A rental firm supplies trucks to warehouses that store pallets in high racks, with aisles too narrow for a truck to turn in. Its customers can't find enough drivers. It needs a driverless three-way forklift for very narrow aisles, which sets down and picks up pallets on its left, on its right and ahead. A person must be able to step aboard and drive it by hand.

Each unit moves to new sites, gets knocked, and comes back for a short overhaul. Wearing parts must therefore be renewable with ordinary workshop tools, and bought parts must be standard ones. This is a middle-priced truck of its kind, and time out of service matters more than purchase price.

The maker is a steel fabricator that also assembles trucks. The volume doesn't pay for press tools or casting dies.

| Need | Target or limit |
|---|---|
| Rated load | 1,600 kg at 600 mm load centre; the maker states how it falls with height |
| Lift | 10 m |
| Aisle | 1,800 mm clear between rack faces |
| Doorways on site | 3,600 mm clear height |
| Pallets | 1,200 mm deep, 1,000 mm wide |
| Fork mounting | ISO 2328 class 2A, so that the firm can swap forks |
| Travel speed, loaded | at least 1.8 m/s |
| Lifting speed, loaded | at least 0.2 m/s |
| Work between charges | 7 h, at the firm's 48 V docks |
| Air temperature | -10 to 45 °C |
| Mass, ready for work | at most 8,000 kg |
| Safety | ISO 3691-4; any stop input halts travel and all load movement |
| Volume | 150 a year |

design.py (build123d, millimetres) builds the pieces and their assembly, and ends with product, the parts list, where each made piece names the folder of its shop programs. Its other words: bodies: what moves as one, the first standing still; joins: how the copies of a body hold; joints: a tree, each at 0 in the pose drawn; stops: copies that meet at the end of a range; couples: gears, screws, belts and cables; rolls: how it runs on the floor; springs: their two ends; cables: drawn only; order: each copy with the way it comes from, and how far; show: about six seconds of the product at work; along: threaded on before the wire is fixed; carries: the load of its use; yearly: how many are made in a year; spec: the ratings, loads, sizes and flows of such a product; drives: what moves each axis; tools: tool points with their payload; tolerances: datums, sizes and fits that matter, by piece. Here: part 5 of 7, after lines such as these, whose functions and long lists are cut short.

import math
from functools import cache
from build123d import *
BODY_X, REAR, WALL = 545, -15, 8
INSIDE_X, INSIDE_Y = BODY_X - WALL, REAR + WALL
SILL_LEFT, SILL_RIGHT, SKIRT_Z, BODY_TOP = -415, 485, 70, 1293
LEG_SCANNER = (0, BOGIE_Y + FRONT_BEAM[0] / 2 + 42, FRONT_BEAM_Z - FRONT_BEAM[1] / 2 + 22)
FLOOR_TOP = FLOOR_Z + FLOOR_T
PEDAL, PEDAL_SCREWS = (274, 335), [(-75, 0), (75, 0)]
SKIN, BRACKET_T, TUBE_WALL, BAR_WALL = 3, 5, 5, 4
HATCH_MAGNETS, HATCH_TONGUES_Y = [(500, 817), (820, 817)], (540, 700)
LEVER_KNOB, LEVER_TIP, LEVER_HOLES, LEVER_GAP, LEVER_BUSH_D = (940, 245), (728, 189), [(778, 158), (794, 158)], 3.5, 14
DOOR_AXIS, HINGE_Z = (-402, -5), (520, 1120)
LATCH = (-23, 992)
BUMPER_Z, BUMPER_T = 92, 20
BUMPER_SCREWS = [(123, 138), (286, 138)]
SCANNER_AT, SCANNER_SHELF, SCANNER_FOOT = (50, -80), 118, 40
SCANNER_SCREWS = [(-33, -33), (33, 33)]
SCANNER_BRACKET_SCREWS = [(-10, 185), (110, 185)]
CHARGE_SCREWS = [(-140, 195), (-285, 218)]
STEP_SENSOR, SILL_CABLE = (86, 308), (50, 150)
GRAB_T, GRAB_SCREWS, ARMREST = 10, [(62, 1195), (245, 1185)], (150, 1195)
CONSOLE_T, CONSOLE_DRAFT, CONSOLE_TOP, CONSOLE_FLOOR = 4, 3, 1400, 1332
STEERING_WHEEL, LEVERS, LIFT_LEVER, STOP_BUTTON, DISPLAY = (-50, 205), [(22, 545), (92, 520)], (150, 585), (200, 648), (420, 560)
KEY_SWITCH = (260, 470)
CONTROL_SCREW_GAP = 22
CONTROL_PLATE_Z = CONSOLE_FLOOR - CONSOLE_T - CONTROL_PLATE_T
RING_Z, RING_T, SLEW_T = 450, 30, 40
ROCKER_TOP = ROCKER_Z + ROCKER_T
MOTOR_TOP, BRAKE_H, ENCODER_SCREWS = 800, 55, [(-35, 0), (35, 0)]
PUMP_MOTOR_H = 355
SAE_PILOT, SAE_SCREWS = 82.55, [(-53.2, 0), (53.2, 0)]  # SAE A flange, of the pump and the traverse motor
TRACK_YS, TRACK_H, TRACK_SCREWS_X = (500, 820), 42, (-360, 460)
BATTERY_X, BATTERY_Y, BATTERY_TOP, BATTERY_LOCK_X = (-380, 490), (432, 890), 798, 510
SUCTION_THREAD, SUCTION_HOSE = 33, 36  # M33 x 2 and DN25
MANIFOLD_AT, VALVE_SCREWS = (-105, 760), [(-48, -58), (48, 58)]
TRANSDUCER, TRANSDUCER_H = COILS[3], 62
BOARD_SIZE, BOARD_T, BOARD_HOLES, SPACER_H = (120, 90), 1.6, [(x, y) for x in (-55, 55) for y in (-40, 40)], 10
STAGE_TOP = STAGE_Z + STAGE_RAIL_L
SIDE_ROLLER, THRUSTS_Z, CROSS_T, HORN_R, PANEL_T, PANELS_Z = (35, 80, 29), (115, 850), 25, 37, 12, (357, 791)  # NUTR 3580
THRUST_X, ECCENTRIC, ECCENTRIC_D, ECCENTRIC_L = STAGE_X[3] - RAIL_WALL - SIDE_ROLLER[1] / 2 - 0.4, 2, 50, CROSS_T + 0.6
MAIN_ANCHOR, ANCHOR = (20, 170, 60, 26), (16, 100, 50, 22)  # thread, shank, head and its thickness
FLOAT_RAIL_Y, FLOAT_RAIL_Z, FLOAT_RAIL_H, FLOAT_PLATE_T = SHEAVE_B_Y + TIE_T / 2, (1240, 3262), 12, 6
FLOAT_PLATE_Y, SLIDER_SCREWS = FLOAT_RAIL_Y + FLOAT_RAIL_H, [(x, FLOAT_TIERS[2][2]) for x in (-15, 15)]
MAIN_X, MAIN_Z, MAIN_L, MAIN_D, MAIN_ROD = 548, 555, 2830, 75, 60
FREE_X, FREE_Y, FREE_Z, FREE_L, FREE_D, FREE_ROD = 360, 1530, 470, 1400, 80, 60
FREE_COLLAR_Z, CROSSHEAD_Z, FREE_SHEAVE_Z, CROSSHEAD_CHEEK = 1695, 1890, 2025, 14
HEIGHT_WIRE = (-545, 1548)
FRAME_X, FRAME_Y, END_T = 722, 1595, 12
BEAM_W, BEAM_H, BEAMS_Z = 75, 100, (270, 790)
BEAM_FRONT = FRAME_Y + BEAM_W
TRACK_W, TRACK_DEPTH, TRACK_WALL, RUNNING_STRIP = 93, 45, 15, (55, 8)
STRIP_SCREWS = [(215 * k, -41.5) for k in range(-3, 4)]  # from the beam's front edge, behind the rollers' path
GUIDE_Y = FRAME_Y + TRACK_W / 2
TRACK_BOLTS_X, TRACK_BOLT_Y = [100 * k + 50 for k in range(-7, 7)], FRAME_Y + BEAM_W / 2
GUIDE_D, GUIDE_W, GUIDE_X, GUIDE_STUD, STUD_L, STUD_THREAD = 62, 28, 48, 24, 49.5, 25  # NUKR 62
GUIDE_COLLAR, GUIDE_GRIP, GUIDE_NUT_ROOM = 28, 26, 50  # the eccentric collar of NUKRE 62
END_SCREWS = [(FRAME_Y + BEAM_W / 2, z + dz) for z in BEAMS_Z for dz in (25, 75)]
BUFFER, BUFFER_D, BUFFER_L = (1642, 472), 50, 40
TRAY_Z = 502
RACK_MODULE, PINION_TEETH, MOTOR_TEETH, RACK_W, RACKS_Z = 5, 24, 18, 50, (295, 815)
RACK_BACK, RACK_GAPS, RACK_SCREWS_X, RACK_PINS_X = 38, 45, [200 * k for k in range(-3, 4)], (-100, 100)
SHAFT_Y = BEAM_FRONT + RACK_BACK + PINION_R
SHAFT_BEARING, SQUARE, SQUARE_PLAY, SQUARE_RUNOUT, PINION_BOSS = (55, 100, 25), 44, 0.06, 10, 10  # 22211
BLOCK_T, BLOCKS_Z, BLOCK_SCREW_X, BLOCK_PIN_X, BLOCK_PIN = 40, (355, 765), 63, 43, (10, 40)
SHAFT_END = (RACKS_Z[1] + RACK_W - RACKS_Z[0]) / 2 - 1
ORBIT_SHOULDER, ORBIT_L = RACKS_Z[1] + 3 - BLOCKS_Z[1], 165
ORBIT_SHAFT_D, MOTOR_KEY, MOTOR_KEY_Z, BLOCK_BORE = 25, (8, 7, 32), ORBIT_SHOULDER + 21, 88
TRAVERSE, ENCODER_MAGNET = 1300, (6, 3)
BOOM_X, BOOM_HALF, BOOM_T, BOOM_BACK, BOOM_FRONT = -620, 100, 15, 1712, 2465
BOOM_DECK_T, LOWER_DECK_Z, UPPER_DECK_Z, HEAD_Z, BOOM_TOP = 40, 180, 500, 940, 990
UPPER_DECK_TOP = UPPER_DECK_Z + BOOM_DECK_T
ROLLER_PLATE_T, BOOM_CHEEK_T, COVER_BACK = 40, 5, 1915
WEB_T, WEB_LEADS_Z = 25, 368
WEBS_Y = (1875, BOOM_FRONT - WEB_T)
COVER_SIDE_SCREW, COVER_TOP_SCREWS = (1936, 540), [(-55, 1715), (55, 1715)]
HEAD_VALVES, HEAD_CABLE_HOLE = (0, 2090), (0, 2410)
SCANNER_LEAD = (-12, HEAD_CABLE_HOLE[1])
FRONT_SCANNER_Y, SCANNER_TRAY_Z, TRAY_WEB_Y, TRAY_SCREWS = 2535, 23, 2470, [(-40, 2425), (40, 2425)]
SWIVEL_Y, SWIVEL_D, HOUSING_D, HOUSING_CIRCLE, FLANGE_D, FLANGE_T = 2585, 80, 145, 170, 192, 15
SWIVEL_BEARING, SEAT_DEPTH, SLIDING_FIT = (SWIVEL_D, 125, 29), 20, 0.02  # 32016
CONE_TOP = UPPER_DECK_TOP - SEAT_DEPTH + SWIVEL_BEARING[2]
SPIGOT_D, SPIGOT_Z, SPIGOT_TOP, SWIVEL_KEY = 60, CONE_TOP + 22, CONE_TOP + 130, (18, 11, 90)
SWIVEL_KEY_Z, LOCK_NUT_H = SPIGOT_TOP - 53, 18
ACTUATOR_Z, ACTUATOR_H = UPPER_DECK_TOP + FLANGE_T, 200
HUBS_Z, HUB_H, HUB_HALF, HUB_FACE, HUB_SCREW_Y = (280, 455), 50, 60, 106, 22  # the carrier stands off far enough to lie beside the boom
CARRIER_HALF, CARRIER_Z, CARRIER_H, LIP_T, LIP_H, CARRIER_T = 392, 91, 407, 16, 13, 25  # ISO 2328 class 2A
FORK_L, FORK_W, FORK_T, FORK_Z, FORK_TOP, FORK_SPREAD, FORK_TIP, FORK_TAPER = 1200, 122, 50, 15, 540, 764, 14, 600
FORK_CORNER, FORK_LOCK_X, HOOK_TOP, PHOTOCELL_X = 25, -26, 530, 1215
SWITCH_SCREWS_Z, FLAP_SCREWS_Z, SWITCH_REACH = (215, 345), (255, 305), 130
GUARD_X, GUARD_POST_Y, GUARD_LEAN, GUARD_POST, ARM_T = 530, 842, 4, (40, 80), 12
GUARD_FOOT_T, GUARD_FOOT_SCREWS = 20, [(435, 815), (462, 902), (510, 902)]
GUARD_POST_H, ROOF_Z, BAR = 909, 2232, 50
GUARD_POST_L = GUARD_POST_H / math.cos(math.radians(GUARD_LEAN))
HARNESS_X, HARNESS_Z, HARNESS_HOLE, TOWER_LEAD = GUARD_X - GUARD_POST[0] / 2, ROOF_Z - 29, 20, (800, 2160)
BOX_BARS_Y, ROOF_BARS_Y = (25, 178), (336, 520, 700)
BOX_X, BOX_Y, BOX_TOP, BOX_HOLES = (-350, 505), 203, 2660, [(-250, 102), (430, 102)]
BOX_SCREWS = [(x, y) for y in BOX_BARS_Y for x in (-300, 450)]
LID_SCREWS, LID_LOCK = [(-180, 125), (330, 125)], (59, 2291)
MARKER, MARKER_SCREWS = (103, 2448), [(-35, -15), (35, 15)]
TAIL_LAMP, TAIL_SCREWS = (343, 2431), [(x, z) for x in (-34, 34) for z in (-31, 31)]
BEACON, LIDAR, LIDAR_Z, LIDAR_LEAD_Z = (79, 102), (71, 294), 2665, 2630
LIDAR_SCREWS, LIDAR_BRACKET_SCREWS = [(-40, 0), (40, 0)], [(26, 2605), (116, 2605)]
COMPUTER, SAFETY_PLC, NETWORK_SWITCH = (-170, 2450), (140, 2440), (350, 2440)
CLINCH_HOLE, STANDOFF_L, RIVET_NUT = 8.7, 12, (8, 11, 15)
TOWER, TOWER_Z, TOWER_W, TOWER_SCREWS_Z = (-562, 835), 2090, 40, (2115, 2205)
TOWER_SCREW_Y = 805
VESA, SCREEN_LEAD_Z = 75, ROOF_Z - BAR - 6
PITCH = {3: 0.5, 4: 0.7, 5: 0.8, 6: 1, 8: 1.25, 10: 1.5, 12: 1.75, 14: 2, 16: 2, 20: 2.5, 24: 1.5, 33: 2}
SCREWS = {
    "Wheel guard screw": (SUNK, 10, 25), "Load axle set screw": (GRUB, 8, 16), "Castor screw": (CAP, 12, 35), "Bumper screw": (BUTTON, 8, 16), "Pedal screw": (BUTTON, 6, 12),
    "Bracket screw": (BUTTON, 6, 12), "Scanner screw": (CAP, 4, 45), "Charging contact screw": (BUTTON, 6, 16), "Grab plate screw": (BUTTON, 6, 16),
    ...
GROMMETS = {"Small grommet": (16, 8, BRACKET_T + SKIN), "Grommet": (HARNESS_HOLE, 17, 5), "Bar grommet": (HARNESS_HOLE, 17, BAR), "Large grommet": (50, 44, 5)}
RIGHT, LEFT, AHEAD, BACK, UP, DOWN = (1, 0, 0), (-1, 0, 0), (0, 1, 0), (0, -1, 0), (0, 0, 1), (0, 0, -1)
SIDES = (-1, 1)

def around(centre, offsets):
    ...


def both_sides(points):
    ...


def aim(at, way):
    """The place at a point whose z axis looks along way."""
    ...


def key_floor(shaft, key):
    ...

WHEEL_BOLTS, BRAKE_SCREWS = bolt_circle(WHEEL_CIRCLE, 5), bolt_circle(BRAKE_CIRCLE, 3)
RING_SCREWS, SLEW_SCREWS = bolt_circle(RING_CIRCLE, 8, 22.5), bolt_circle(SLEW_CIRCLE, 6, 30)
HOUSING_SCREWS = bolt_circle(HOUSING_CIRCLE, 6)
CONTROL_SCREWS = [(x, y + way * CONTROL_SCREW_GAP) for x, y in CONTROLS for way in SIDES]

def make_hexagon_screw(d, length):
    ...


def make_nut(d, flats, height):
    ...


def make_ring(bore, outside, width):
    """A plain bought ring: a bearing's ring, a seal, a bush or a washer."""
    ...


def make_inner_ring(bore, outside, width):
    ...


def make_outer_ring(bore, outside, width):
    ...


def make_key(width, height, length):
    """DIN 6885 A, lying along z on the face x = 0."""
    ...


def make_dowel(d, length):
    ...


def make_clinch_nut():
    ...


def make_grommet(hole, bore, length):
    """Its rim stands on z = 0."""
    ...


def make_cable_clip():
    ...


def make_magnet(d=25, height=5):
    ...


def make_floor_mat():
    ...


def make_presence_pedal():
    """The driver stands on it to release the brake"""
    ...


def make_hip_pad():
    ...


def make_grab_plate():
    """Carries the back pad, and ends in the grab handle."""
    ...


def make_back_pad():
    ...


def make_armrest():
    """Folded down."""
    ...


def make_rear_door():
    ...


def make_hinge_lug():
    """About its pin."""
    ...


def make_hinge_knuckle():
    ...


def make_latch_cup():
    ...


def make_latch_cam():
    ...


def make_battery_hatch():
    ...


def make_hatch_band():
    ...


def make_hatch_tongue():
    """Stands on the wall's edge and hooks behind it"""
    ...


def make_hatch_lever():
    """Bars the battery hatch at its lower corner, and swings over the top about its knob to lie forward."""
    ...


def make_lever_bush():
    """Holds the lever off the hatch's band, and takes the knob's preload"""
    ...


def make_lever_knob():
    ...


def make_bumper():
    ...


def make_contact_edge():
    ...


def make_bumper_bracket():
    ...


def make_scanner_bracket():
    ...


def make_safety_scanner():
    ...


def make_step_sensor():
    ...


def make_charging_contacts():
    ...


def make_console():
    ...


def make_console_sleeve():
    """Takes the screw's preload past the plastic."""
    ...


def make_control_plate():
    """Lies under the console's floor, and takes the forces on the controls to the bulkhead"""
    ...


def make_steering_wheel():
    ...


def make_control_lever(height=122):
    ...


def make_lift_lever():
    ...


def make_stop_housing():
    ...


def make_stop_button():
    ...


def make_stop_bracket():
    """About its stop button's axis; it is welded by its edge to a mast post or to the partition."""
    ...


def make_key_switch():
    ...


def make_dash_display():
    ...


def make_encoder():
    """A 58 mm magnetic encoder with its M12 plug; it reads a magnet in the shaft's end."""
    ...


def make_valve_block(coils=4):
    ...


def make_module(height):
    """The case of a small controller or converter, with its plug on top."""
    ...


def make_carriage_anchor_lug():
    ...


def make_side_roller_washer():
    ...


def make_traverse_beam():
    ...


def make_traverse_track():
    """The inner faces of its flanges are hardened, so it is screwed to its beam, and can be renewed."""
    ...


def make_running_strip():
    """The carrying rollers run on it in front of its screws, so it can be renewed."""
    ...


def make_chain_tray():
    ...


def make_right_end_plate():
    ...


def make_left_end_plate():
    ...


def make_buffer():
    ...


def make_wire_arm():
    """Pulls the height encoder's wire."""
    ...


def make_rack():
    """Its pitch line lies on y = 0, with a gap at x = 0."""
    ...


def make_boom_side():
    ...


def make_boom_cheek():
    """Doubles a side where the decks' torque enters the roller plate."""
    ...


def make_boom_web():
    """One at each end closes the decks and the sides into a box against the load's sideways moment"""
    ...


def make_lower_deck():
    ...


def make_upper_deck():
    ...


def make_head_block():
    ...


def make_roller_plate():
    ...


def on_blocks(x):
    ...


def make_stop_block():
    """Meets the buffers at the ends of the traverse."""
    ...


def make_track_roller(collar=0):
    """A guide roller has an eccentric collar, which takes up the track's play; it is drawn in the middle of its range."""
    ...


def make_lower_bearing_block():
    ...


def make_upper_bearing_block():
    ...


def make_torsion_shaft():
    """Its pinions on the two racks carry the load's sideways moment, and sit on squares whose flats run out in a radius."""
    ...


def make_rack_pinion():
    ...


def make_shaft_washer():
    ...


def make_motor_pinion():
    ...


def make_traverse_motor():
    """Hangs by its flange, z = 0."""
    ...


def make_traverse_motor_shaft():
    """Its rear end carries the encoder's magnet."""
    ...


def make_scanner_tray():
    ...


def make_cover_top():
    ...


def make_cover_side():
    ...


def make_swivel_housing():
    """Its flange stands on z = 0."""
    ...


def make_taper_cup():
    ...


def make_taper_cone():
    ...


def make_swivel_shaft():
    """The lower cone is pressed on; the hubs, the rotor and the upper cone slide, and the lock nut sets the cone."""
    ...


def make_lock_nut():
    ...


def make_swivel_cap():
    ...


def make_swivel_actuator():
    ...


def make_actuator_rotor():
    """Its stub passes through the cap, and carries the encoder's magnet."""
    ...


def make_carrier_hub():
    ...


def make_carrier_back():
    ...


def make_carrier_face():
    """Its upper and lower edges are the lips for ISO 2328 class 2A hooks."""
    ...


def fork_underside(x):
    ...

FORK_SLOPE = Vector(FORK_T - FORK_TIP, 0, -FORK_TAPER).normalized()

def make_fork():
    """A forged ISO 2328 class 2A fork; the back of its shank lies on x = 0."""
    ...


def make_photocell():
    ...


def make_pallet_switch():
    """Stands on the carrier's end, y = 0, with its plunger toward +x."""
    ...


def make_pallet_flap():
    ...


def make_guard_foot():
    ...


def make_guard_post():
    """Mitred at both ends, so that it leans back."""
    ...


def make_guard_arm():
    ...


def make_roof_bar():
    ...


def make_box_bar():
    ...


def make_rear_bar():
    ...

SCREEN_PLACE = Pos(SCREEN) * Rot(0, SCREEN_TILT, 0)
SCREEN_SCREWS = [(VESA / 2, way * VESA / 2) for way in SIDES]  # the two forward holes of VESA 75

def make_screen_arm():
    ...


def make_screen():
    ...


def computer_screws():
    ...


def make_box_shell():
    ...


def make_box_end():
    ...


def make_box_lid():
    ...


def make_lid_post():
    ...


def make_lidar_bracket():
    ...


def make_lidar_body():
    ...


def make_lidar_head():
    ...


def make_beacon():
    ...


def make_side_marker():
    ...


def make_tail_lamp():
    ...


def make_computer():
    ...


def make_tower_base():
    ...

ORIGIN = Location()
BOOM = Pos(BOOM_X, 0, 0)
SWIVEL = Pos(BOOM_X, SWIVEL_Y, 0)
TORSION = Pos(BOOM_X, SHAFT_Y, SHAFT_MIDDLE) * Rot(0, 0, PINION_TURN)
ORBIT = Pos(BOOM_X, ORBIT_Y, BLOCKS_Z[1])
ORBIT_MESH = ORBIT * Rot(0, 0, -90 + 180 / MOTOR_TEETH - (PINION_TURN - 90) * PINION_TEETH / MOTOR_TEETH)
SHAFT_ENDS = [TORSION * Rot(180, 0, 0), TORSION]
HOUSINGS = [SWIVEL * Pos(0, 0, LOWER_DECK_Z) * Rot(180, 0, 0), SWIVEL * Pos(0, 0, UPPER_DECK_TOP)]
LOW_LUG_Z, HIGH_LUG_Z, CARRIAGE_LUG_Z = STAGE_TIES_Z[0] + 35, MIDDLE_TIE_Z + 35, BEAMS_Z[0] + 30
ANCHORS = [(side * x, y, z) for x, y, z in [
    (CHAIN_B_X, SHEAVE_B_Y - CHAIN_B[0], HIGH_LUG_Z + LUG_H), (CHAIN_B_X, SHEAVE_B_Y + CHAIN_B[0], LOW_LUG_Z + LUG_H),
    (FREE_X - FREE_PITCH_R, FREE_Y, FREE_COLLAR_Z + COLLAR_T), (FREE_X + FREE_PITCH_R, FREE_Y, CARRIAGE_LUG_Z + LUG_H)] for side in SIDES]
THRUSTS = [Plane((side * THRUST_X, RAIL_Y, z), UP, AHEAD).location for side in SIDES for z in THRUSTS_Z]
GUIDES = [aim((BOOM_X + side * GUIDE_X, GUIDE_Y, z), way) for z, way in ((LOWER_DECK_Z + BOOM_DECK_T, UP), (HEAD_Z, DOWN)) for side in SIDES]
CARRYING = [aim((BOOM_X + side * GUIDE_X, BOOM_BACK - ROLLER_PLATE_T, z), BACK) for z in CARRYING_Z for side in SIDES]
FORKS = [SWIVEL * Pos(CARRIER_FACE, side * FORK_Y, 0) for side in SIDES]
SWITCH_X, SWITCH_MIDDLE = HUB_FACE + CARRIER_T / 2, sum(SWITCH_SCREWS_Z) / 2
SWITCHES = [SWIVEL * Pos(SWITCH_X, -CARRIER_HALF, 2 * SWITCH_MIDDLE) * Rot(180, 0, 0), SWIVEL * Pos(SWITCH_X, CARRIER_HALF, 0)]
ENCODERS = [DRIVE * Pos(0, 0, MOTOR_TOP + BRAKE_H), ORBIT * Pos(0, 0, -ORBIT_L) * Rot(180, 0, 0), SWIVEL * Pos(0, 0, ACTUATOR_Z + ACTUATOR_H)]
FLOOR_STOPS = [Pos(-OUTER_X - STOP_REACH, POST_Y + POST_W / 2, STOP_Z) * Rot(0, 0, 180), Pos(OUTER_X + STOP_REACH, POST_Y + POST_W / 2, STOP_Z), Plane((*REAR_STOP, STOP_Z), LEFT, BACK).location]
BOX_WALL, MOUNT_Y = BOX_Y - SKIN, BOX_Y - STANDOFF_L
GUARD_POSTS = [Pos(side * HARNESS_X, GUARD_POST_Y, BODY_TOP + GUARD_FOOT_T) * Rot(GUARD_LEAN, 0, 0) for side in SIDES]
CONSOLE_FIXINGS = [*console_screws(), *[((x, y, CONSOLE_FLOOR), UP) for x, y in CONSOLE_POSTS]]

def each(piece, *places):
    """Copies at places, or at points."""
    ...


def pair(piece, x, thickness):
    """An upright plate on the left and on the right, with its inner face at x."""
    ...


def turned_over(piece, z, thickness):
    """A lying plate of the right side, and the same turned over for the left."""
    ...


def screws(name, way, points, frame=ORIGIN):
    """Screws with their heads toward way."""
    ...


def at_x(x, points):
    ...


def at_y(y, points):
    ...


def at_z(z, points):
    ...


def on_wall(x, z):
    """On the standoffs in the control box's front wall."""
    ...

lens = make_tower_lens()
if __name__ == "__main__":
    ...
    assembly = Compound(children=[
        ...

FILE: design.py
        *each(make_side_roller_washer(), *[thrust * Pos(0, 0, -ECCENTRIC_L / 2 - SIDE_ROLLER[2] - 4) for thrust in THRUSTS]),  # Side roller washer
        *[s for thrust in THRUSTS for s in screws("Side roller screw", DOWN, [(0, 0, -ECCENTRIC_L / 2 - SIDE_ROLLER[2] - 4)], thrust)],  # Side roller screw
        *each(make_traverse_beam(), Pos(0, FRAME_Y, BEAMS_Z[0] + BEAM_H / 2) * Rot(0, 180, 0), (0, FRAME_Y, BEAMS_Z[1] + BEAM_H / 2)),  # Traverse beam
        *each(make_traverse_track(), Pos(0, GUIDE_Y, BEAMS_Z[0]) * Rot(0, 180, 0), (0, GUIDE_Y, BEAMS_Z[1] + BEAM_H)),  # Traverse track
        *[s for way, z in ((DOWN, BEAMS_Z[0] - TRACK_WALL), (UP, BEAMS_Z[1] + BEAM_H + TRACK_WALL)) for s in screws("Traverse track screw", way, [(x, TRACK_BOLT_Y, z) for x in TRACK_BOLTS_X])],  # Traverse track screw
        *each(make_running_strip(), (0, BEAM_FRONT, BEAMS_Z[0] + BEAM_H), Pos(0, BEAM_FRONT, BEAMS_Z[1]) * Rot(0, 180, 0)),  # Running strip
        *[s for way, z in ((UP, BEAMS_Z[0] + BEAM_H + RUNNING_STRIP[1]), (DOWN, BEAMS_Z[1] - RUNNING_STRIP[1])) for s in screws("Running strip screw", way, [(x, BEAM_FRONT + y, z) for x, y in STRIP_SCREWS])],  # Running strip screw
        Pos(0, FRAME_Y, TRAY_Z) * make_chain_tray(),  # Chain tray-1
        *each(make_carriage_anchor_lug(), *[Pos(x, FRAME_Y, CARRIAGE_LUG_Z) * Rot(0, 0, 180) for x, _, _ in ANCHORS[6:]]),  # Carriage anchor lug
        Pos(HEIGHT_WIRE[0], 0, 0) * make_wire_arm(),  # Wire arm-1
        *each(make_rack(), *[(0, BEAM_FRONT + RACK_BACK, z) for z in RACKS_Z]),  # Rack
        *screws("Rack screw", BACK, [(x, FRAME_Y, z + RACK_W / 2) for z in RACKS_Z for x in RACK_SCREWS_X]),  # Rack screw
        *each(make_ring(6.5, *BLOCK_PIN), *[aim((x, BEAM_FRONT - BLOCK_PIN[1] / 2, z + RACK_W / 2), AHEAD) for z in RACKS_Z for x in RACK_PINS_X]),  # Rack pin
        Pos(-FRAME_X, 0, 0) * make_left_end_plate(),  # Left end plate-1
        Pos(FRAME_X, 0, 0) * make_right_end_plate(),  # Right end plate-1
        *[s for side in SIDES for s in screws("End plate screw", (side, 0, 0), at_x(side * (FRAME_X + END_T), END_SCREWS))],  # End plate screw
        *each(make_buffer(), *[aim((side * FRAME_X, *BUFFER), (-side, 0, 0)) for side in SIDES]),  # Buffer
        # boom
        BOOM * Pos(0, 0, LOWER_DECK_Z) * make_lower_deck(),  # Lower deck-1
        *each(make_boom_side(), BOOM * Pos(-BOOM_HALF, 0, 0), BOOM * Pos(BOOM_HALF - BOOM_T, 0, 0)),  # Boom side
        *each(make_boom_cheek(), BOOM * Pos(-BOOM_HALF - BOOM_CHEEK_T, 0, 0), BOOM * Pos(BOOM_HALF, 0, 0)),  # Boom cheek
        *each(make_boom_web(), *[BOOM * Pos(0, y, 0) for y in WEBS_Y]),  # Boom web
        BOOM * Pos(0, 0, UPPER_DECK_Z) * make_upper_deck(),  # Upper deck-1
        BOOM * Pos(0, 0, HEAD_Z) * make_head_block(),  # Head block-1
        BOOM * Pos(0, BOOM_BACK - ROLLER_PLATE_T, 0) * make_roller_plate(),  # Roller plate-1
        BOOM * Pos(0, BOOM_BACK - ROLLER_PLATE_T, BUFFER[1]) * make_stop_block(),  # Stop block-1
        BOOM * make_scanner_tray(),  # Scanner tray-1
        *screws("Tray screw", DOWN, at_z(LOWER_DECK_Z - BRACKET_T, TRAY_SCREWS), BOOM),  # Tray screw
        *each(make_track_roller(GUIDE_COLLAR), *GUIDES),  # Guide roller
        *each(make_nut(GUIDE_STUD, 36, 12), *[guide * Pos(0, 0, -GUIDE_GRIP - 12) for guide in GUIDES]),  # Guide roller nut
        *each(make_track_roller(), *CARRYING),  # Track roller
        TORSION * make_torsion_shaft(),  # Torsion shaft-1
        Pos(BOOM_X, SHAFT_Y, BLOCKS_Z[0] + BLOCK_T) * Rot(0, 180, 0) * make_lower_bearing_block(),  # Lower bearing block-1
        Pos(BOOM_X, SHAFT_Y, BLOCKS_Z[1]) * make_upper_bearing_block(),  # Upper bearing block-1
        *screws("Block screw", BACK, at_y(BOOM_BACK - ROLLER_PLATE_T, on_blocks(BLOCK_SCREW_X)), BOOM),  # Block screw
        *each(make_ring(6.5, *BLOCK_PIN), *[BOOM * aim(at, BACK) for at in at_y(BOOM_BACK + 15, on_blocks(BLOCK_PIN_X))]),  # Block pin
        *each(make_inner_ring(*SHAFT_BEARING), *[end * Pos(0, 0, SHAFT_END + 1 - RACK_W - PINION_BOSS - SHAFT_BEARING[2]) for end in SHAFT_ENDS]),  # Shaft bearing inner ring
        *each(make_outer_ring(*SHAFT_BEARING), *[end * Pos(0, 0, SHAFT_END + 1 - RACK_W - PINION_BOSS - SHAFT_BEARING[2]) for end in SHAFT_ENDS]),  # Shaft bearing outer ring
        *each(make_rack_pinion(), *[end * Pos(0, 0, SHAFT_END + 1 - RACK_W) for end in SHAFT_ENDS]),  # Rack pinion
        *each(make_shaft_washer(), *[end * Pos(0, 0, SHAFT_END + 1) for end in SHAFT_ENDS]),  # Shaft washer
        *[s for end in SHAFT_ENDS for s in screws("Shaft screw with thread lock", UP, [(0, 0, SHAFT_END + 7)], end)],  # Shaft screw with thread lock

        ORBIT * make_traverse_motor(),  # Traverse motor-1
        ORBIT_MESH * make_traverse_motor_shaft(),  # Traverse motor shaft-1
        ENCODERS[1] * make_encoder(),  # Traverse encoder-1
        ORBIT_MESH * Pos(key_floor(ORBIT_SHAFT_D, MOTOR_KEY), 0, MOTOR_KEY_Z) * make_key(*MOTOR_KEY),  # Motor key-1
        ORBIT_MESH * Pos(0, 0, ORBIT_SHOULDER) * make_motor_pinion(),  # Motor pinion-1
        *screws("Traverse motor screw", DOWN, at_z(-18, SAE_SCREWS), ORBIT),  # Traverse motor screw
        BOOM * Pos(*HEAD_VALVES, UPPER_DECK_TOP) * make_valve_block(4),  # Head valve block-1
        *screws("Valve screw", UP, at_z(UPPER_DECK_TOP + 90, around(HEAD_VALVES, VALVE_SCREWS)), BOOM),  # Valve screw
        BOOM * make_cover_top(),  # Cover top-1
        *each(make_cover_side(), BOOM * Pos(-BOOM_HALF - SKIN, 0, 0), BOOM * Pos(BOOM_HALF, 0, 0)),  # Cover side
        *screws("Cover screw", UP, at_z(BOOM_TOP + SKIN, COVER_TOP_SCREWS), BOOM),  # Cover screw
        *[s for side in SIDES for s in screws("Cover screw", (side, 0, 0), at_x(side * (BOOM_HALF + SKIN), [COVER_SIDE_SCREW]), BOOM)],  # Cover screw
        # swivel
        *each(make_swivel_housing(), *HOUSINGS),  # Swivel housing
        *each(make_taper_cup(), *[housing * Pos(0, 0, -SEAT_DEPTH) for housing in HOUSINGS]),  # Swivel bearing cup
        *each(make_taper_cone(), *[housing * Pos(0, 0, -SEAT_DEPTH) for housing in HOUSINGS]),  # Swivel bearing cone
        *each(make_ring(SWIVEL_D, 100, 10), *[housing * Pos(0, 0, -BOOM_DECK_T) for housing in HOUSINGS]),  # Swivel seal
        SWIVEL * make_swivel_shaft(),  # Swivel shaft-1
        SWIVEL * Pos(0, 0, CONE_TOP) * make_lock_nut(),  # Lock nut-1
        SWIVEL * Pos(key_floor(SPIGOT_D, SWIVEL_KEY), 0, SWIVEL_KEY_Z) * make_key(*SWIVEL_KEY),  # Swivel key-1
        HOUSINGS[0] * Pos(0, 0, FLANGE_T) * make_swivel_cap(),  # Swivel cap-1
        SWIVEL * Pos(0, 0, ACTUATOR_Z) * make_swivel_actuator(),  # Swivel actuator-1
        SWIVEL * Pos(0, 0, ACTUATOR_Z) * make_actuator_rotor(),  # Swivel actuator rotor-1
        ENCODERS[2] * make_encoder(),  # Swivel encoder-1
        *each(make_magnet(*ENCODER_MAGNET), *[encoder * Pos(0, 0, -1 - ENCODER_MAGNET[1]) for encoder in ENCODERS[1:]]),  # Encoder magnet
        *[s for housing in HOUSINGS for s in screws("Housing screw", UP, at_z(2 * FLANGE_T, HOUSING_SCREWS), housing)],  # Housing screw
        *each(make_carrier_hub(), *[SWIVEL * Pos(0, 0, z) for z in HUBS_Z]),  # Carrier hub
        *each(make_dowel(16, 2 * HUB_HALF), *[SWIVEL * aim((0, -HUB_HALF, z), AHEAD) for z in HUBS_Z]),  # Hub pin
        # carrier and forks
        SWIVEL * Pos(HUB_FACE, 0, 0) * make_carrier_back(),  # Carrier back-1
        SWIVEL * Pos(HUB_FACE + CARRIER_T, 0, 0) * make_carrier_face(),  # Carrier face-1
        *screws("Carrier screw", RIGHT, at_x(HUB_FACE + CARRIER_T, both_sides([(HUB_SCREW_Y, z) for z in HUBS_Z])), SWIVEL),  # Carrier screw
        *each(make_fork(), *FORKS),  # Fork
        *each(make_hexagon_screw(*SCREWS["Fork lock screw"][1:]), *[fork * Pos(FORK_LOCK_X, 0, HOOK_TOP) for fork in FORKS]),  # Fork lock screw
        *each(make_photocell(), *[fork * Plane((PHOTOCELL_X, 0, fork_underside(PHOTOCELL_X)), AHEAD, FORK_SLOPE).location for fork in FORKS]),  # Fork tip photocell
        *each(make_pallet_switch(), *SWITCHES),  # Pallet switch
        *[s for switch in SWITCHES for s in screws("Pallet switch screw", AHEAD, [(0, 38, z) for z in SWITCH_SCREWS_Z], switch)],  # Pallet switch screw
        *each(make_pallet_flap(), *[SWIVEL * Pos(SWITCH_X + SWITCH_REACH + SKIN / 2, side * CARRIER_HALF, 0) * Rot(0, 0, 90 - side * 90) for side in SIDES]),  # Pallet flap
        *[s for switch in SWITCHES for s in screws("Flap screw", RIGHT, [(SWITCH_REACH + SKIN, 24, z) for z in FLAP_SCREWS_Z], switch)],  # Flap screw
        # overhead guard
        *turned_over(make_guard_foot(), BODY_TOP, GUARD_FOOT_T),  # Guard foot
        *screws("Guard screw", UP, at_z(BODY_TOP + GUARD_FOOT_T, both_sides(GUARD_FOOT_SCREWS))),  # Guard screw
        *each(make_guard_post(), *GUARD_POSTS),  # Guard post
        *pair(make_guard_arm(), GUARD_X, ARM_T),  # Guard arm
        Pos(0, BOX_BARS_Y[0], ROOF_Z - BAR / 2) * make_rear_bar(),  # Rear bar-1
        Pos(0, BOX_BARS_Y[1], ROOF_Z - BAR / 2) * make_box_bar(),  # Box bar-1
        *each(make_roof_bar(), *[(0, y, ROOF_Z - BAR / 2) for y in ROOF_BARS_Y]),  # Roof bar
        Pos(0, ROOF_BARS_Y[0], 0) * make_screen_arm(),  # Screen arm-1
        SCREEN_PLACE * make_screen(),  # Screen-1
        *screws("Screen screw", LEFT, at_x(-30, SCREEN_SCREWS), SCREEN_PLACE),  # Screen screw
        Pos(*TOWER, 0) * make_tower_base(),  # Tower base-1
        Pos(*TOWER, ROOF_Z + 4) * lens,  # Tower green lens-1
        Pos(*TOWER, ROOF_Z + 64) * lens,  # Tower amber lens-1
        Pos(*TOWER, ROOF_Z + 124) * lens,  # Tower red lens-1
        *screws("Tower screw", LEFT, [(TOWER[0] - TOWER_W / 2, TOWER_SCREW_Y, z) for z in TOWER_SCREWS_Z]),  # Tower screw
        # control box
        ORIGIN * make_box_shell(),  # Box shell-1
        *each(make_box_end(), (BOX_X[0], 0, 0), (BOX_X[1] - SKIN, 0, 0)),  # Box end
        Pos(LID_LOCK[0], 2 + SKIN, LID_LOCK[1]) * make_lid_post(),  # Lid post-1
        *each(make_ring(6, CLINCH_HOLE, STANDOFF_L), *[aim(at, BACK) for at in at_y(BOX_Y, computer_screws())]),  # Standoff
        *each(make_clinch_nut(), *[aim(at, BACK) for at in at_y(BOX_WALL, LIDAR_BRACKET_SCREWS)], *[aim(at, DOWN) for at in at_z(BOX_TOP - SKIN, LID_SCREWS)]),  # Clinch nut
        *screws("Box screw", UP, at_z(ROOF_Z + SKIN, BOX_SCREWS)),  # Box screw
        on_wall(*COMPUTER) * make_computer(),  # Navigation computer-1
        on_wall(*SAFETY_PLC) * make_module(95),  # Safety controller-1
        on_wall(*NETWORK_SWITCH) * make_module(60),  # Network switch-1
        *screws("Computer screw", BACK, at_y(MOUNT_Y - 7, computer_screws())),  # Computer screw
        ORIGIN * make_box_lid(),  # Box lid-1
        *screws("Lid screw", UP, at_z(BOX_TOP + SKIN, LID_SCREWS)),  # Lid screw
        *screws("Lid screw", BACK, at_y(2, [LID_LOCK])),  # Lid screw
        *each(make_side_marker(), *[(x, *MARKER) for x in (BOX_X[0] - 6, BOX_X[1] + 6)]),  # Side marker
        Pos(TAIL_LAMP[0], 2, TAIL_LAMP[1]) * make_tail_lamp(),  # Tail lamp-1
        *[s for side, x in zip(SIDES, BOX_X) for s in screws("Lamp screw", (side, 0, 0), at_x(x + side * 12, around(MARKER, MARKER_SCREWS)))],  # Lamp screw
        *screws("Lamp screw", BACK, at_y(-10, around(TAIL_LAMP, TAIL_SCREWS))),  # Lamp screw
        Pos(*BEACON, ROOF_Z) * Rot(180, 0, 0) * make_beacon(),  # Beacon-1
        *screws("Beacon screw", UP, [(BEACON[0], BEACON[1] + way * CONTROL_SCREW_GAP, ROOF_Z + SKIN) for way in SIDES]),  # Beacon screw
        ORIGIN * make_lidar_bracket(),  # Lidar bracket-1
        Pos(*LIDAR, LIDAR_Z) * make_lidar_body(),  # Navigation lidar-1
        Pos(*LIDAR, LIDAR_Z + 138) * make_lidar_head(),  # Navigation lidar head-1
        *screws("Lidar screw", DOWN, at_z(LIDAR_Z - BRACKET_T, around(LIDAR, LIDAR_SCREWS))),  # Lidar screw
        *screws("Bracket screw", AHEAD, at_y(BOX_Y + BRACKET_T, LIDAR_BRACKET_SCREWS)),  # Bracket screw
        # console and standing place
        ORIGIN * make_console(),  # Console-1
        Pos(0, 0, CONTROL_PLATE_Z) * make_control_plate(),  # Control plate-1
        *each(make_console_sleeve(), *[aim(at, way) for at, way in CONSOLE_FIXINGS]),  # Console sleeve
        *[s for at, way in CONSOLE_FIXINGS for s in screws("Console screw", way, [Vector(at) + Vector(way)])],  # Console screw
        Pos(*STEERING_WHEEL, CONSOLE_FLOOR) * make_steering_wheel(),  # Steering wheel-1
        *each(make_control_lever(), *at_z(CONSOLE_FLOOR, LEVERS)),  # Control lever
        Pos(*LIFT_LEVER, CONSOLE_FLOOR) * make_lift_lever(),  # Lift lever-1
        *each(make_stop_bracket(), *FLOOR_STOPS),  # Stop bracket
        *each(make_stop_housing(), (*STOP_BUTTON, CONSOLE_FLOOR), *FLOOR_STOPS),  # Emergency stop housing
        *each(make_stop_button(), (*STOP_BUTTON, CONSOLE_FLOOR), *FLOOR_STOPS),  # Emergency stop button
        Pos(*DISPLAY, CONSOLE_FLOOR) * make_dash_display(),  # Dash display-1
        Pos(*KEY_SWITCH, CONSOLE_FLOOR) * make_key_switch(),  # Key switch-1
        *screws("Control screw", DOWN, at_z(CONTROL_PLATE_Z, CONTROL_SCREWS)),  # Control screw
        *[s for stop in FLOOR_STOPS for s in screws("Control screw", DOWN, [(0, way * CONTROL_SCREW_GAP, -WALL) for way in SIDES], stop)],  # Control screw
        Pos(0, 0, FLOOR_TOP) * make_floor_mat(),  # Floor mat-1
        Pos(*PEDAL, FLOOR_TOP) * make_presence_pedal(),  # Presence pedal-1
        *screws("Pedal screw", UP, at_z(FLOOR_TOP + 6, around(PEDAL, PEDAL_SCREWS))),  # Pedal screw
        Pos(INSIDE_X, 0, 0) * make_hip_pad(),  # Hip pad-1
        Pos(INSIDE_X, 0, 0) * make_grab_plate(),  # Grab plate-1
        Pos(INSIDE_X - GRAB_T, 0, 0) * make_back_pad(),  # Back pad-1
        Pos(INSIDE_X - GRAB_T, *ARMREST) * make_armrest(),  # Armrest-1
        *screws("Grab plate screw", LEFT, at_x(INSIDE_X - GRAB_T, GRAB_SCREWS)),  # Grab plate screw
        # door, hatch and bumper
        Pos(0, REAR, 0) * make_rear_door(),  # Rear door-1
        *each(make_hinge_lug(), *[(*DOOR_AXIS, z) for z in HINGE_Z]),  # Hinge lug
        *each(make_dowel(6, 35), *[(*DOOR_AXIS, z - 12) for z in HINGE_Z]),  # Hinge pin
        *each(make_hinge_knuckle(), *[(*DOOR_AXIS, z) for z in HINGE_Z]),  # Hinge knuckle
        Pos(LATCH[0], REAR, LATCH[1]) * make_latch_cup(),  # Latch cup-1
        Pos(LATCH[0], REAR, LATCH[1]) * make_latch_cam(),  # Latch cam-1
        Pos(BODY_X - SKIN, 0, 0) * make_battery_hatch(),  # Battery hatch-1
        Pos(BODY_X, 0, 0) * make_hatch_band(),  # Hatch band-1
        *each(make_hatch_tongue(), *[(0, y, 0) for y in HATCH_TONGUES_Y]),  # Hatch tongue
        *each(make_magnet(), *[aim(at, RIGHT) for at in at_x(INSIDE_X, HATCH_MAGNETS)]),  # Hatch magnet
        Pos(BODY_X + LEVER_GAP, 0, 0) * make_hatch_lever(),  # Hatch lever-1
        aim((BODY_X, *LEVER_KNOB), RIGHT) * make_lever_bush(),  # Lever bush-1
        aim((BODY_X + LEVER_GAP + WALL + 0.3, *LEVER_KNOB), RIGHT) * make_lever_knob(),  # Lever knob-1
        Pos(0, 0, BUMPER_Z) * make_bumper(),  # Bumper-1
        Pos(0, 0, BUMPER_Z - 4) * make_contact_edge(),  # Contact edge-1
        *pair(make_bumper_bracket(), BODY_X, WALL),  # Bumper bracket
        *[s for side in SIDES for s in screws("Bumper screw", (side, 0, 0), at_x(side * (BODY_X + WALL), BUMPER_SCREWS))],  # Bumper screw
        ORIGIN * make_scanner_bracket(),  # Scanner bracket-1
        *screws("Bracket screw", BACK, at_y(REAR - BRACKET_T, SCANNER_BRACKET_SCREWS)),  # Bracket screw
        *each(make_safety_scanner(), (*SCANNER_AT, SCANNER_SHELF + BRACKET_T), BOOM * Pos(0, FRONT_SCANNER_Y, SCANNER_TRAY_Z) * Rot(0, 0, 180), Pos(LEG_SCANNER) * Rot(0, 0, 180)),  # Safety scanner
        *screws("Scanner screw", UP, at_z(SCANNER_SHELF + BRACKET_T + SCANNER_FOOT, around(SCANNER_AT, SCANNER_SCREWS))),  # Scanner screw
        *screws("Scanner screw", UP, at_z(SCANNER_TRAY_Z + SCANNER_FOOT, around((0, FRONT_SCANNER_Y), SCANNER_SCREWS)), BOOM),  # Scanner screw
        *screws("Scanner screw", UP, at_z(LEG_SCANNER[2] + SCANNER_FOOT, around(LEG_SCANNER, SCANNER_SCREWS))),  # Scanner screw
        Pos(STEP_SENSOR[0], REAR, STEP_SENSOR[1]) * make_step_sensor(),  # Step sensor-1
        Pos(0, INSIDE_Y, 0) * make_charging_contacts(),  # Charging contacts-1
        *screws("Charging contact screw", BACK, at_y(REAR, CHARGE_SCREWS)),  # Charging contact screw
        # cable ways
        *each(make_grommet(*GROMMETS["Small grommet"]), aim((BOOM_X, TRAY_WEB_Y, SCANNER_TRAY_Z + 25), BACK), aim((LIDAR[0], BOX_Y + BRACKET_T, LIDAR_LEAD_Z), AHEAD)),  # Small grommet
        *each(make_grommet(*GROMMETS["Grommet"]), aim(*at_y(REAR - BRACKET_T, [SILL_CABLE]), BACK), *[post * aim((0, -GUARD_POST[1] / 2, GUARD_POST_L - 16), BACK) for post in GUARD_POSTS]),  # Grommet
        *each(make_grommet(*GROMMETS["Bar grommet"]), *[aim((side * HARNESS_X, y - BAR / 2, HARNESS_Z), BACK) for y in (BOX_BARS_Y[1], *ROOF_BARS_Y) for side in SIDES]),  # Bar grommet
        *each(make_grommet(*GROMMETS["Large grommet"]), BOOM * Pos(*HEAD_CABLE_HOLE, UPPER_DECK_TOP), *at_z(ROOF_Z + SKIN, BOX_HOLES), BOOM * aim((0, BOOM_FRONT, WEB_LEADS_Z), AHEAD)),  # Large grommet
        *each(make_cable_clip(), BOOM * Plane((*SCANNER_LEAD, UPPER_DECK_Z), LEFT, DOWN).location, Plane((BOX_HOLES[0][0], BOX_BARS_Y[1] - BAR / 2, SCREEN_LEAD_Z), UP, BACK).location),  # Cable clip
        aim((-GUARD_X - ARM_T, *TOWER_LEAD), RIGHT) * make_ring(6, 12.3, ARM_T + TUBE_WALL),  # Tower grommet-1
    ])


# ================================================================ pieces

S355, S235, DC01, CRMO, C45, ALUMINIUM = "structural steel S355", "mild steel S235", "steel DC01", "alloy steel 42CrMo4", "steel C45", "aluminium 6061-T6"
BRONZE, WEAR_STEEL, STAINLESS = "phosphor bronze", "wear steel 450 HB", "stainless steel 304"
DARK, WHITE, BRIGHT, ZINC, BLACKENED = "#2b2b2c paint", "#f1f1f1 paint", "steel", "zinc steel", "blackened steel"
BLACK, RUBBER, ORANGE, AMBER, GREY, CAST = "#222223 plastic", "black rubber", "#d2481e plastic", "#f2a52a plastic", "#8d9094 paint", "aluminium"


def made(material, finish, names):
    return {name: {"folder": name.lower().replace(" ", "_"), "material": material, "finish": finish} for name in names.split(", ")}


def bought(what, finish, grams, names, threads=(), material="steel"):
    """A unit that is sold as such; grams is one figure, or one for each of its parts."""
    names = names.split(", ")
    weights = grams if isinstance(grams, tuple) else [grams] * len(names)
    return {name: {"bought": what, "finish": finish, "material": material, "grams": weight, **({"threads": list(threads)} if threads else {})} for name, weight in zip(names, weights)}


def threads(male, d, way, length, *points):
    return [{"male": male, "d": d, "pitch": PITCH.get(d, 2), "from": list(at), "to": list(Vector(at) + Vector(way) * length)} for at in points]


def holes(d, way, length, *points):
    return threads(False, d, way, length, *points)


def stud(d, way, length):
    return threads(True, d, way, length, (0, 0, 0))


DRIVE_UNIT = "upright drive unit, 48 V 5.5 kW AC motor on a 24:1 helical and bevel gearbox"
STEERING_UNIT = "steering motor 48 V 0.8 kW, geared 50:1, with absolute encoder"
MAIN_RAM, FREE_RAM = "plunger cylinder 60 x 2500, 250 bar, with burst valve", "plunger cylinder 60 x 1250, 250 bar, with burst valve"
ORBIT_MOTOR, ACTUATOR = "orbital hydraulic motor 160 cm3, 140 bar, 300 N m, SAE A flange, long shaft, through shaft for an encoder", "rotary hydraulic actuator 180 deg, 2000 N m at 140 bar, through shaft"
CASTOR, TOWER_LAMP = "swivel castor 204 x 76, polyurethane, 1200 kg", "signal tower 24 V 5 W, three colours, with buzzer"
SLEWING_RING, LIDAR_UNIT = "four-point slewing ring bearing 200 x 310 x 40, sealed, with spigots", "navigation lidar 24 V 36 W"
LATCH_UNIT, STOP_SWITCH = "quarter-turn latch with a ramped cam, in a weld-in steel cup", "emergency stop switch 24 V, two channels"
FLAT_GUIDE, STUD_ROLLER = "low-profile linear guide 80 x 12, dry-running, 1000 N", threads(True, GUIDE_STUD, UP, STUD_THREAD, (0, 0, -STUD_L))
CONTROL_FOOT = holes(5, UP, 10, *[(0, way * CONTROL_SCREW_GAP, 0) for way in SIDES])

PIECES = {
    **made(S355, DARK, "Base plate, Wheel cheek, Leg nose, Wheel cover, Front beam, Bulkhead, Front wall, Mast beam, Shelf, Cowl, Castor pad, Drive deck, Spring post, Rocker, Guide sleeve, "
                       "Left wheel guard, Right wheel guard, Rubbing pad, Bogie plate, Bogie tube, Guide post, Post socket"),
    **made(S235, DARK, "Ballast, Dash plate, Floor plate, Partition, Magnet tab, Console lug, Console tab, Console post, Control plate, Scanner shelf, Stop bracket, Latch keeper, Hinge lug, Grab plate, Bumper, Bumper bracket, Tank shell, Tank end, Tank lid"),
    **made(S235, WHITE, "Left wall, Right wall, Side band, Sill, Side strip, Side strip tail, Hatch lever, Hatch tongue, Hinge knuckle, Scanner bracket"),
    **made(DC01, WHITE, "Rear door, Battery hatch, Hatch band, Cover top, Cover side, Pallet flap"),
    **made(S355, DARK, "Outer rail, Left mast post, Right mast post, Post head, Mast flank, Flank rib, Mast gusset, Mid tie, Outer tie, Anchor tie, Cap plate, Post tie, Left mast shoe, Mast shoe, Cylinder collar, "
                       "Cylinder guide, Cylinder foot, Lamp arm, Stage rail, Inner rail, Rail stiffener, Stiffener packing, Roller stub, Second stage tie, Second stage deep tie, Second stage head tie, Head cheek, "
                       "Second stage head web, Foot web, Third stage foot tie, Third stage tie, Third stage head tie, Third stage head web, Third stage cheek, Pulley plate, "
                       "Inner stage tie, Inner stage head tie, Top plate, Sheave cheek, Anchor lug, Inner anchor lug, Reel bracket, Free cylinder foot, Free cylinder collar, Crosshead"),
    **made(S355, DARK, "Carriage plate, Lower cross plate, Upper cross plate, Shear panel, Traverse beam, Chain tray, Carriage anchor lug, Wire arm, Left end plate, Right end plate, "
                       "Lower deck, Boom side, Boom cheek, Boom web, Upper deck, Head block, Roller plate, Stop block, Scanner tray, Carrier back, Carrier face"),
    **made(C45, DARK, "Traverse track"),
    **made(WEAR_STEEL, DARK, "Running strip"),
    **made(S355, DARK, "Guard foot, Guard post, Guard arm, Rear bar, Box bar, Roof bar, Screen arm"),
    **made(DC01, DARK, "Encoder hood, Box shell, Box end, Box lid"),
    **made(S235, DARK, "Lid post, Lidar bracket"),
    **made(S355, BLACKENED, "Lower bearing block, Upper bearing block, Swivel housing, Swivel cap, Carrier hub, Load wheel hub"),
    **made(C45, BLACKENED, "Load axle, Wheel spacer, Hub spacer, Spring cap, Pinion washer, Shaft washer, Lever bush, Pulley stub, Eccentric bush, Side roller washer"),
    **made(BRONZE, "bronze", "Wear strip"),
    **made(STAINLESS, "stainless steel", "Wear strip shim"),
    **made(CRMO, BLACKENED, "Ring gear, Steering pinion, Rack, Rack pinion, Motor pinion, Torsion shaft, Swivel shaft, Bogie pin, Long sheave axle, Short sheave axle, Crosshead pin, Side roller pin"),
    **made(ALUMINIUM, CAST, "Controller plate"),
    **made("spring steel", BLACKENED, "Drive spring"),
    **made("acetal (POM)", BLACK, "Hose pulley, Small line pulley, Line pulley, Large line pulley, Rope pulley"),
    **made("ABS", "#2b2b2c plastic", "Console"),
    **made("rubber", RUBBER, "Floor mat"),
    **made("foam", "#2b2b2c plastic", "Hip pad, Back pad"),
    **made("FR4", "green", "Valve driver board"),
    **{name: {"bought": f"{standard} M{d}x{length}"} for name, (standard, d, length) in SCREWS.items()},
    "Anchor nut": {"bought": "ISO4032 M16"},
    "Anchor lock nut": {"bought": "ISO4032 M16"},
    "Main anchor nut": {"bought": "ISO4032 M20"},
    "Main anchor lock nut": {"bought": "ISO4032 M20"},
    "Encoder magnet": {"bought": "MAGNET 6x3"},
    "Door stop": {"bought": "FOOT 10x3"},
    "Hatch magnet": {"bought": "MAGNET 25x5"},
    "Standoff": {"bought": f"STANDOFF M6x{STANDOFF_L}"},
    "Clinch nut": {"bought": "CLINCH M6"},
    **bought("blind rivet nut M8 x 15, flush", ZINC, 5, "Rivet nut", holes(8, UP, RIVET_NUT[2], (0, 0, 0))),
    **bought("countersunk socket screw M20 x 100 to ISO 10642, class 10.9", BLACKENED, 270, "Mast bolt", threads(True, 20, UP, 52, (0, 0, -100))),
    **bought("spring pin ISO 8752, 10 x 40", BLACKENED, 15, "Block pin, Rack pin"),
    **bought(f"coiled spring pin ISO 8748, 16 x {2 * HUB_HALF}", BLACKENED, 150, "Hub pin"),
    **bought("coiled spring pin ISO 8748, 6 x 35", BLACKENED, 6, "Hinge pin"),
    **bought("self-adhesive cable clip for 6 mm", BLACK, 2, "Cable clip", material="plastic"),
    **bought("eye bolt DIN 580 M8", ZINC, 55, "Eye bolt", stud(8, DOWN, 13)),
    **bought("flanged spacer sleeve 8.4 x 10.8 x 4", ZINC, 3, "Console sleeve"),
    **bought("rubber cable bush 12 x 6 x 17", RUBBER, 2, "Tower grommet", material="rubber EPDM"),
    **{name: bought(f"rubber grommet {hole} x {bore} x {length}", RUBBER, 4, name, material="rubber EPDM")[name] for name, (hole, bore, length) in GROMMETS.items()},
    **bought("hexagon spacer M3 x 10, male and female", "brass", 2, "Board spacer", stud(3, DOWN, 6) + holes(3, DOWN, 7, (0, 0, SPACER_H)), "brass"),
    # wheels
    **bought("polyurethane tyre 140 x 127 x 110, for bonding", ORANGE, 900, "Load tyre", material="polyurethane"),
    **bought("ball bearing 6306-2RS C3, 30 x 72 x 19", BRIGHT, (120, 230), "Wheel bearing inner ring, Wheel bearing outer ring"),
    **bought("plain bearing bush 30 x 34 x 30, self-lubricating", "bronze", 50, "Bogie bush", material="bronze"),
    **bought(CASTOR, ZINC, (3500, 3600), "Castor plate, Castor fork"),
    **bought(CASTOR, ORANGE, 6500, "Castor wheel"),
    # drive and steering
    **bought(DRIVE_UNIT, GREY, 42000, "Drive gearbox", holes(10, DOWN, 25, *at_z(RING_Z, RING_SCREWS))),
    **bought(DRIVE_UNIT, BRIGHT, 7000, "Drive hub", holes(14, UP, 23, *at_z(35, WHEEL_BOLTS))),
    **bought(DRIVE_UNIT, CAST, 44000, "Traction motor", holes(8, DOWN, 20, *at_z(MOTOR_TOP - RING_Z, BRAKE_SCREWS))),
    **bought("drive wheel 380 x 165, polyurethane on cast iron, 3500 kg", BLACK, 32000, "Drive wheel"),
    **bought("spring-applied disc brake 60 N m, 24 V 50 W", BLACKENED, 6000, "Drive brake", holes(4, DOWN, 11, *at_z(BRAKE_H, ENCODER_SCREWS))),
    **bought("incremental magnetic encoder 58 mm, 24 V 1 W", CAST, 300, "Drive encoder", material="aluminium"),
    **bought(SLEWING_RING, BRIGHT, 5400, "Slewing inner ring"),
    **bought(SLEWING_RING, BRIGHT, 7000, "Slewing outer ring", holes(10, DOWN, 25, *at_z(SLEW_T, SLEW_SCREWS))),
    **bought(STEERING_UNIT, CAST, 9500, "Steering motor"),
    **bought(STEERING_UNIT, BRIGHT, 600, "Steering motor shaft", holes(8, UP, 20, (0, 0, RING_Z + 1 - ROCKER_TOP))),
    **bought("plain bearing bush 50 x 55 x 40, self-lubricating", "bronze", 130, "Guide bush", material="bronze"),
    **bought("parallel key DIN 6885 A 8 x 7 x 28", BRIGHT, 11, "Steering key"),
    # hydraulic unit
    **bought("AC pump motor 48 V 12.8 kW, SAE A face", CAST, 52000, "Pump motor", holes(10, DOWN, 22, *at_z(PUMP_MOTOR_H, SAE_SCREWS))),
    **bought("gear pump 16 cm3, 250 bar, SAE A flange", CAST, 5500, "Gear pump"),
    **bought("filler cap with breather M24", BLACK, 120, "Filler cap", stud(24, DOWN, 12), "plastic"),
    **bought("return filter 10 um, M24", BLACK, 900, "Return filter", stud(24, DOWN, 12), "aluminium"),
    **bought("suction pipe DN25 with strainer and elbow, M33 x 2", ZINC, 900, "Suction pipe", stud(SUCTION_THREAD, DOWN, 12)),
    **bought("lift manifold 250 bar: lifting, lowering and head valves 24 V 30 W, shut without current, relief valve", CAST, 6500, "Lift manifold", holes(12, DOWN, 14, (*TRANSDUCER, 90)), "aluminium"),
    **bought("pressure transducer 250 bar, 24 V 1 W, CANopen, M12", BRIGHT, 90, "Pressure transducer", stud(12, DOWN, 12)),
    **bought("valve block 160 bar: two proportional 4/3 valves 24 V 30 W, load-holding valves", CAST, 7000, "Head valve block", material="aluminium"),
    **bought(MAIN_RAM, DARK, 27000, "Main cylinder", holes(12, UP, 24, (0, 0, 0))),
    **bought(MAIN_RAM, "chrome", 62000, "Main plunger", holes(12, DOWN, 28, (0, 0, STAGE_TOP - MAIN_Z))),
    **bought(FREE_RAM, DARK, 20000, "Free lift cylinder", holes(12, UP, 24, (0, 0, 0))),
    **bought(FREE_RAM, "chrome", 30000, "Free lift plunger", holes(12, DOWN, 28, (0, 0, CROSSHEAD_Z - FREE_Z))),
    # supply and control
    **bought("lithium iron phosphate battery 48 V 600 Ah, with management board, thermistors and protection", DARK, 450000, "Battery"),
    **bought("battery roller track", ZINC, 9000, "Battery track", holes(12, DOWN, 30, (BATTERY_LOCK_X, 0, TRACK_H))),
    **bought("AC motor controller 48 V 350 A, CANopen, with brake output", BLACK, 2800, "Traction controller", material="aluminium"),
    **bought("AC motor controller 48 V 550 A, CANopen", BLACK, 2800, "Pump controller", material="aluminium"),
    **bought("steering controller 48 V 50 A, CANopen", BLACK, 800, "Steering controller", material="aluminium"),
    **bought("DC converter 48 V to 24 V 600 W, fused", CAST, 1000, "DC converter", material="aluminium"),
    **bought("main contactor 48 V 600 A, coil 24 V", BLACK, 1800, "Main contactor", material="plastic"),
    **bought("charge contactor 48 V 250 A, coil 24 V", BLACK, 700, "Charge contactor", material="plastic"),
    **bought("fuse 200 A 80 V in its holder", BLACK, 200, "Charge fuse", material="plastic"),
    **bought("safety relay 24 V, four paths of 6 A, each two force-guided contacts, with feedback", "yellow plastic", 300, "Valve relay", material="plastic"),
    **bought("fuse 500 A 80 V in its holder", BLACK, 200, "Main fuse", material="plastic"),
    **bought("fuse 50 A 80 V in its holder", BLACK, 90, "Branch fuse", material="plastic"),
    **bought("battery plug 640 A, keyed", BLACK, 700, "Battery plug", material="plastic"),
    **bought("fan 120 mm 24 V 6 W", BLACK, 280, "Fan", material="plastic"),
    **bought("charging contacts 48 V 200 A", "#d8d8d8 plastic", 1200, "Charging contacts", holes(6, AHEAD, 12, *at_y(0, CHARGE_SCREWS)), "plastic"),
    **bought("fanless navigation computer 24 V 60 W", CAST, 3200, "Navigation computer", material="aluminium"),
    **bought("safety controller 24 V 10 W", "yellow plastic", 600, "Safety controller", material="plastic"),
    **bought("network switch with radio 24 V 8 W", BLACK, 500, "Network switch", material="aluminium"),
    # mast
    **bought("mast roller bearing 45 x 113.3 x 28, sealed, with side thrust face; the tread is graded to its rail", BLACKENED, 1700, "Mast roller"),
    **bought("pack of shim rings DIN 988, 45 x 55", BRIGHT, 12, "Roller shim"),
    **bought("yoke-type track roller bearing NUTR 35, 35 x 80 x 29", BLACKENED, 840, "Side roller"),
    **bought("leaf chain sheave 35 x 122 x 70 with sealed roller bearing", BLACKENED, (2900, 580), "Main chain sheave, Main chain sheave bearing"),
    **bought("leaf chain sheave 25 x 98 x 50 with sealed roller bearing", BLACKENED, (1400, 360), "Chain sheave, Chain sheave bearing"),
    **bought("leaf chain sheave 25 x 158 x 30 with sealed roller bearing", BLACKENED, (2700, 250), "Free lift sheave, Free lift sheave bearing"),
    **bought("anchor bolt M20 x 170 with pin, for leaf chain BL 688", BLACKENED, 1000, "Main chain anchor", stud(20, DOWN, MAIN_ANCHOR[1])),
    **bought("anchor bolt M16 x 100 with pin, for leaf chain BL 488", BLACKENED, 410, "Chain anchor", stud(16, DOWN, ANCHOR[1])),
    **bought("anchor bolt M16 x 100 with pin, for leaf chain BL 822", BLACKENED, 290, "Free chain anchor", stud(16, DOWN, ANCHOR[1])),
    **bought("weld-on hose clamp, split, for six lines", DARK, 200, "Hose clamp"),
    **bought("weld-on hose clamp, split, for three lines, long", DARK, 400, "Outer line clamp"),
    **bought("weld-on hose clamp, split, for three lines, short", DARK, 190, "Inner line clamp"),
    **bought(FLAT_GUIDE, CAST, 2300, "Pulley rail", material="aluminium"),

    **bought(FLAT_GUIDE, BLACK, 100, "Pulley slider", holes(6, BACK, FLOAT_RAIL_H - 4.1, *at_y(FLOAT_RAIL_H, SLIDER_SCREWS)), "zinc"),
    **bought("draw-wire encoder 5 m, 24 V 1 W, CANopen", BLACK, 1300, "Lift encoder", material="aluminium"),
    **bought("draw-wire encoder 12 m, 24 V 1 W, CANopen", BLACK, 3000, "Height encoder", material="aluminium"),
    **bought("work lamp, LED, 24 V 20 W", BLACK, 1100, "Work lamp", stud(10, DOWN, 18), "aluminium"),
    **bought("camera 24 V 3 W, Ethernet", BLACK, 300, "Mast camera", stud(10, UP, 18), "aluminium"),
    **bought("convex mirror 180 x 245 on a ball stem", BLACK, 600, "Mirror", stud(8, DOWN, 15), "plastic"),
    # traverse and swivel
    **bought("stud-type track roller bearing NUKR 62, M24 x 1.5", BLACKENED, 800, "Track roller", STUD_ROLLER),
    **bought("stud-type track roller bearing NUKRE 62, with eccentric collar, M24 x 1.5", BLACKENED, 820, "Guide roller", STUD_ROLLER),
    **bought("thin nut ISO 8675 M24 x 1.5", ZINC, 60, "Guide roller nut", holes(GUIDE_STUD, UP, 12, (0, 0, 0))),
    **bought("rubber buffer 50 x 40, M10", RUBBER, 130, "Buffer", stud(10, DOWN, 10), "rubber"),
    **bought("spherical roller bearing 22211, 55 x 100 x 25, sealed", BRIGHT, (310, 520), "Shaft bearing inner ring, Shaft bearing outer ring"),
    **bought("parallel key DIN 6885 A 8 x 7 x 32", BRIGHT, 13, "Motor key"),
    **bought("parallel key DIN 6885 A 18 x 11 x 90", BRIGHT, 133, "Swivel key"),
    **bought(ORBIT_MOTOR, DARK, 6400, "Traverse motor", holes(4, UP, 11, *at_z(-ORBIT_L, ENCODER_SCREWS))),
    **bought(ORBIT_MOTOR, BRIGHT, 1200, "Traverse motor shaft", holes(8, DOWN, 20, (0, 0, ORBIT_SHOULDER + RACK_W - 7))),
    **bought("multi-turn magnetic encoder 58 mm, 24 V 1 W, CANopen", CAST, 300, "Traverse encoder", material="aluminium"),
    **bought("taper roller bearing 32016, 80 x 125 x 29", BRIGHT, (450, 830), "Swivel bearing cup, Swivel bearing cone"),
    **bought("lip seal 80 x 100 x 10", RUBBER, 45, "Swivel seal", material="rubber NBR"),
    **bought("self-locking shaft nut KMK 16, M80 x 2", BRIGHT, 480, "Lock nut", holes(SWIVEL_D, UP, LOCK_NUT_H, (0, 0, 0))),
    **bought(ACTUATOR, DARK, 14000, "Swivel actuator", holes(4, DOWN, 11, *at_z(ACTUATOR_H, ENCODER_SCREWS))),
    **bought(ACTUATOR, DARK, 9000, "Swivel actuator rotor"),
    **bought("single-turn magnetic encoder 58 mm, 24 V 1 W, CANopen", CAST, 300, "Swivel encoder", material="aluminium"),
    **bought("forged fork ISO 2328 class 2A, 122 x 50 x 1200, grooved and tapped for a tip sensor", WHITE, 72000, "Fork",
             holes(10, DOWN, HOOK_TOP - CARRIER_Z - CARRIER_H + LIP_H - 2, (FORK_LOCK_X, 0, HOOK_TOP)) + holes(6, -FORK_SLOPE, FORK_TIP, (PHOTOCELL_X, 0, fork_underside(PHOTOCELL_X)))),
    **bought("photocell 24 V 0.5 W, M6 stud", GREY, 50, "Fork tip photocell", stud(6, DOWN, 12), "plastic"),
    **bought("pallet limit switch 24 V, with sprung plunger", BLACK, 600, "Pallet switch", holes(5, LEFT, 12, *[(SWITCH_REACH, 24, z) for z in FLAP_SCREWS_Z]), "aluminium"),
    # guard, signals and sensors
    **bought("touch screen 12 inch, 24 V 15 W, VESA 75", BLACK, 1600, "Screen", holes(4, RIGHT, 12, *at_x(0, both_sides(SCREEN_SCREWS))), "aluminium"),
    **bought(TOWER_LAMP, BLACK, 500, "Tower base", material="plastic"),
    **bought(TOWER_LAMP, "#1fd01f plastic", 50, "Tower green lens", material="plastic"),
    **bought(TOWER_LAMP, "#ffb81e plastic", 50, "Tower amber lens", material="plastic"),
    **bought(TOWER_LAMP, "#f01414 plastic", 50, "Tower red lens", material="plastic"),
    **bought("side marker, LED, 24 V 1 W", AMBER, 50, "Side marker", material="plastic"),
    **bought("rear marker, LED, 24 V 2 W", "#f5c03c plastic", 90, "Tail lamp", material="plastic"),
    **bought("flashing beacon, LED, 24 V 6 W", AMBER, 300, "Beacon", CONTROL_FOOT, "plastic"),
    **bought(LIDAR_UNIT, "#58bce6 paint", 1700, "Navigation lidar", holes(6, UP, 10, *at_z(0, LIDAR_SCREWS)), "aluminium"),
    **bought(LIDAR_UNIT, BLACK, 700, "Navigation lidar head", material="plastic"),
    **bought("safety laser scanner 24 V 4 W", BLACK, 450, "Safety scanner", material="aluminium"),
    **bought("step sensor 24 V 0.5 W, M12", GREY, 50, "Step sensor", stud(12, AHEAD, WALL), "plastic"),
    **bought("self-adhesive safety contact edge 24 V", RUBBER, 700, "Contact edge", material="rubber"),
    # standing place
    **bought("steering wheel with spinner and angle sensor 24 V", BLACK, 1400, "Steering wheel", CONTROL_FOOT, "plastic"),
    **bought("joystick 24 V, CANopen", BLACK, 300, "Control lever", CONTROL_FOOT, "plastic"),
    **bought("long joystick 24 V, CANopen", BLACK, 350, "Lift lever", CONTROL_FOOT, "plastic"),
    **bought(STOP_SWITCH, BLACK, 260, "Emergency stop housing", CONTROL_FOOT, "plastic"),
    **bought(STOP_SWITCH, "#d8321e plastic", 40, "Emergency stop button", material="plastic"),
    **bought("dash display 24 V 5 W, CANopen", BLACK, 1100, "Dash display", CONTROL_FOOT, "plastic"),
    **bought("key switch 48 V, off, manual and automatic", BLACK, 150, "Key switch", CONTROL_FOOT, "plastic"),
    **bought("dead-man pedal 24 V, two channels", BLACK, 900, "Presence pedal", material="aluminium"),
    **bought("folding armrest, M10 stud", BLACK, 900, "Armrest", stud(10, RIGHT, GRAB_T), "plastic"),
    **bought("star knob M8 x 20", BLACK, 45, "Lever knob", stud(8, DOWN, 20), "plastic"),
    **bought(LATCH_UNIT, "#b4b6ba paint", (300, 220), "Latch cup, Latch cam"),
}
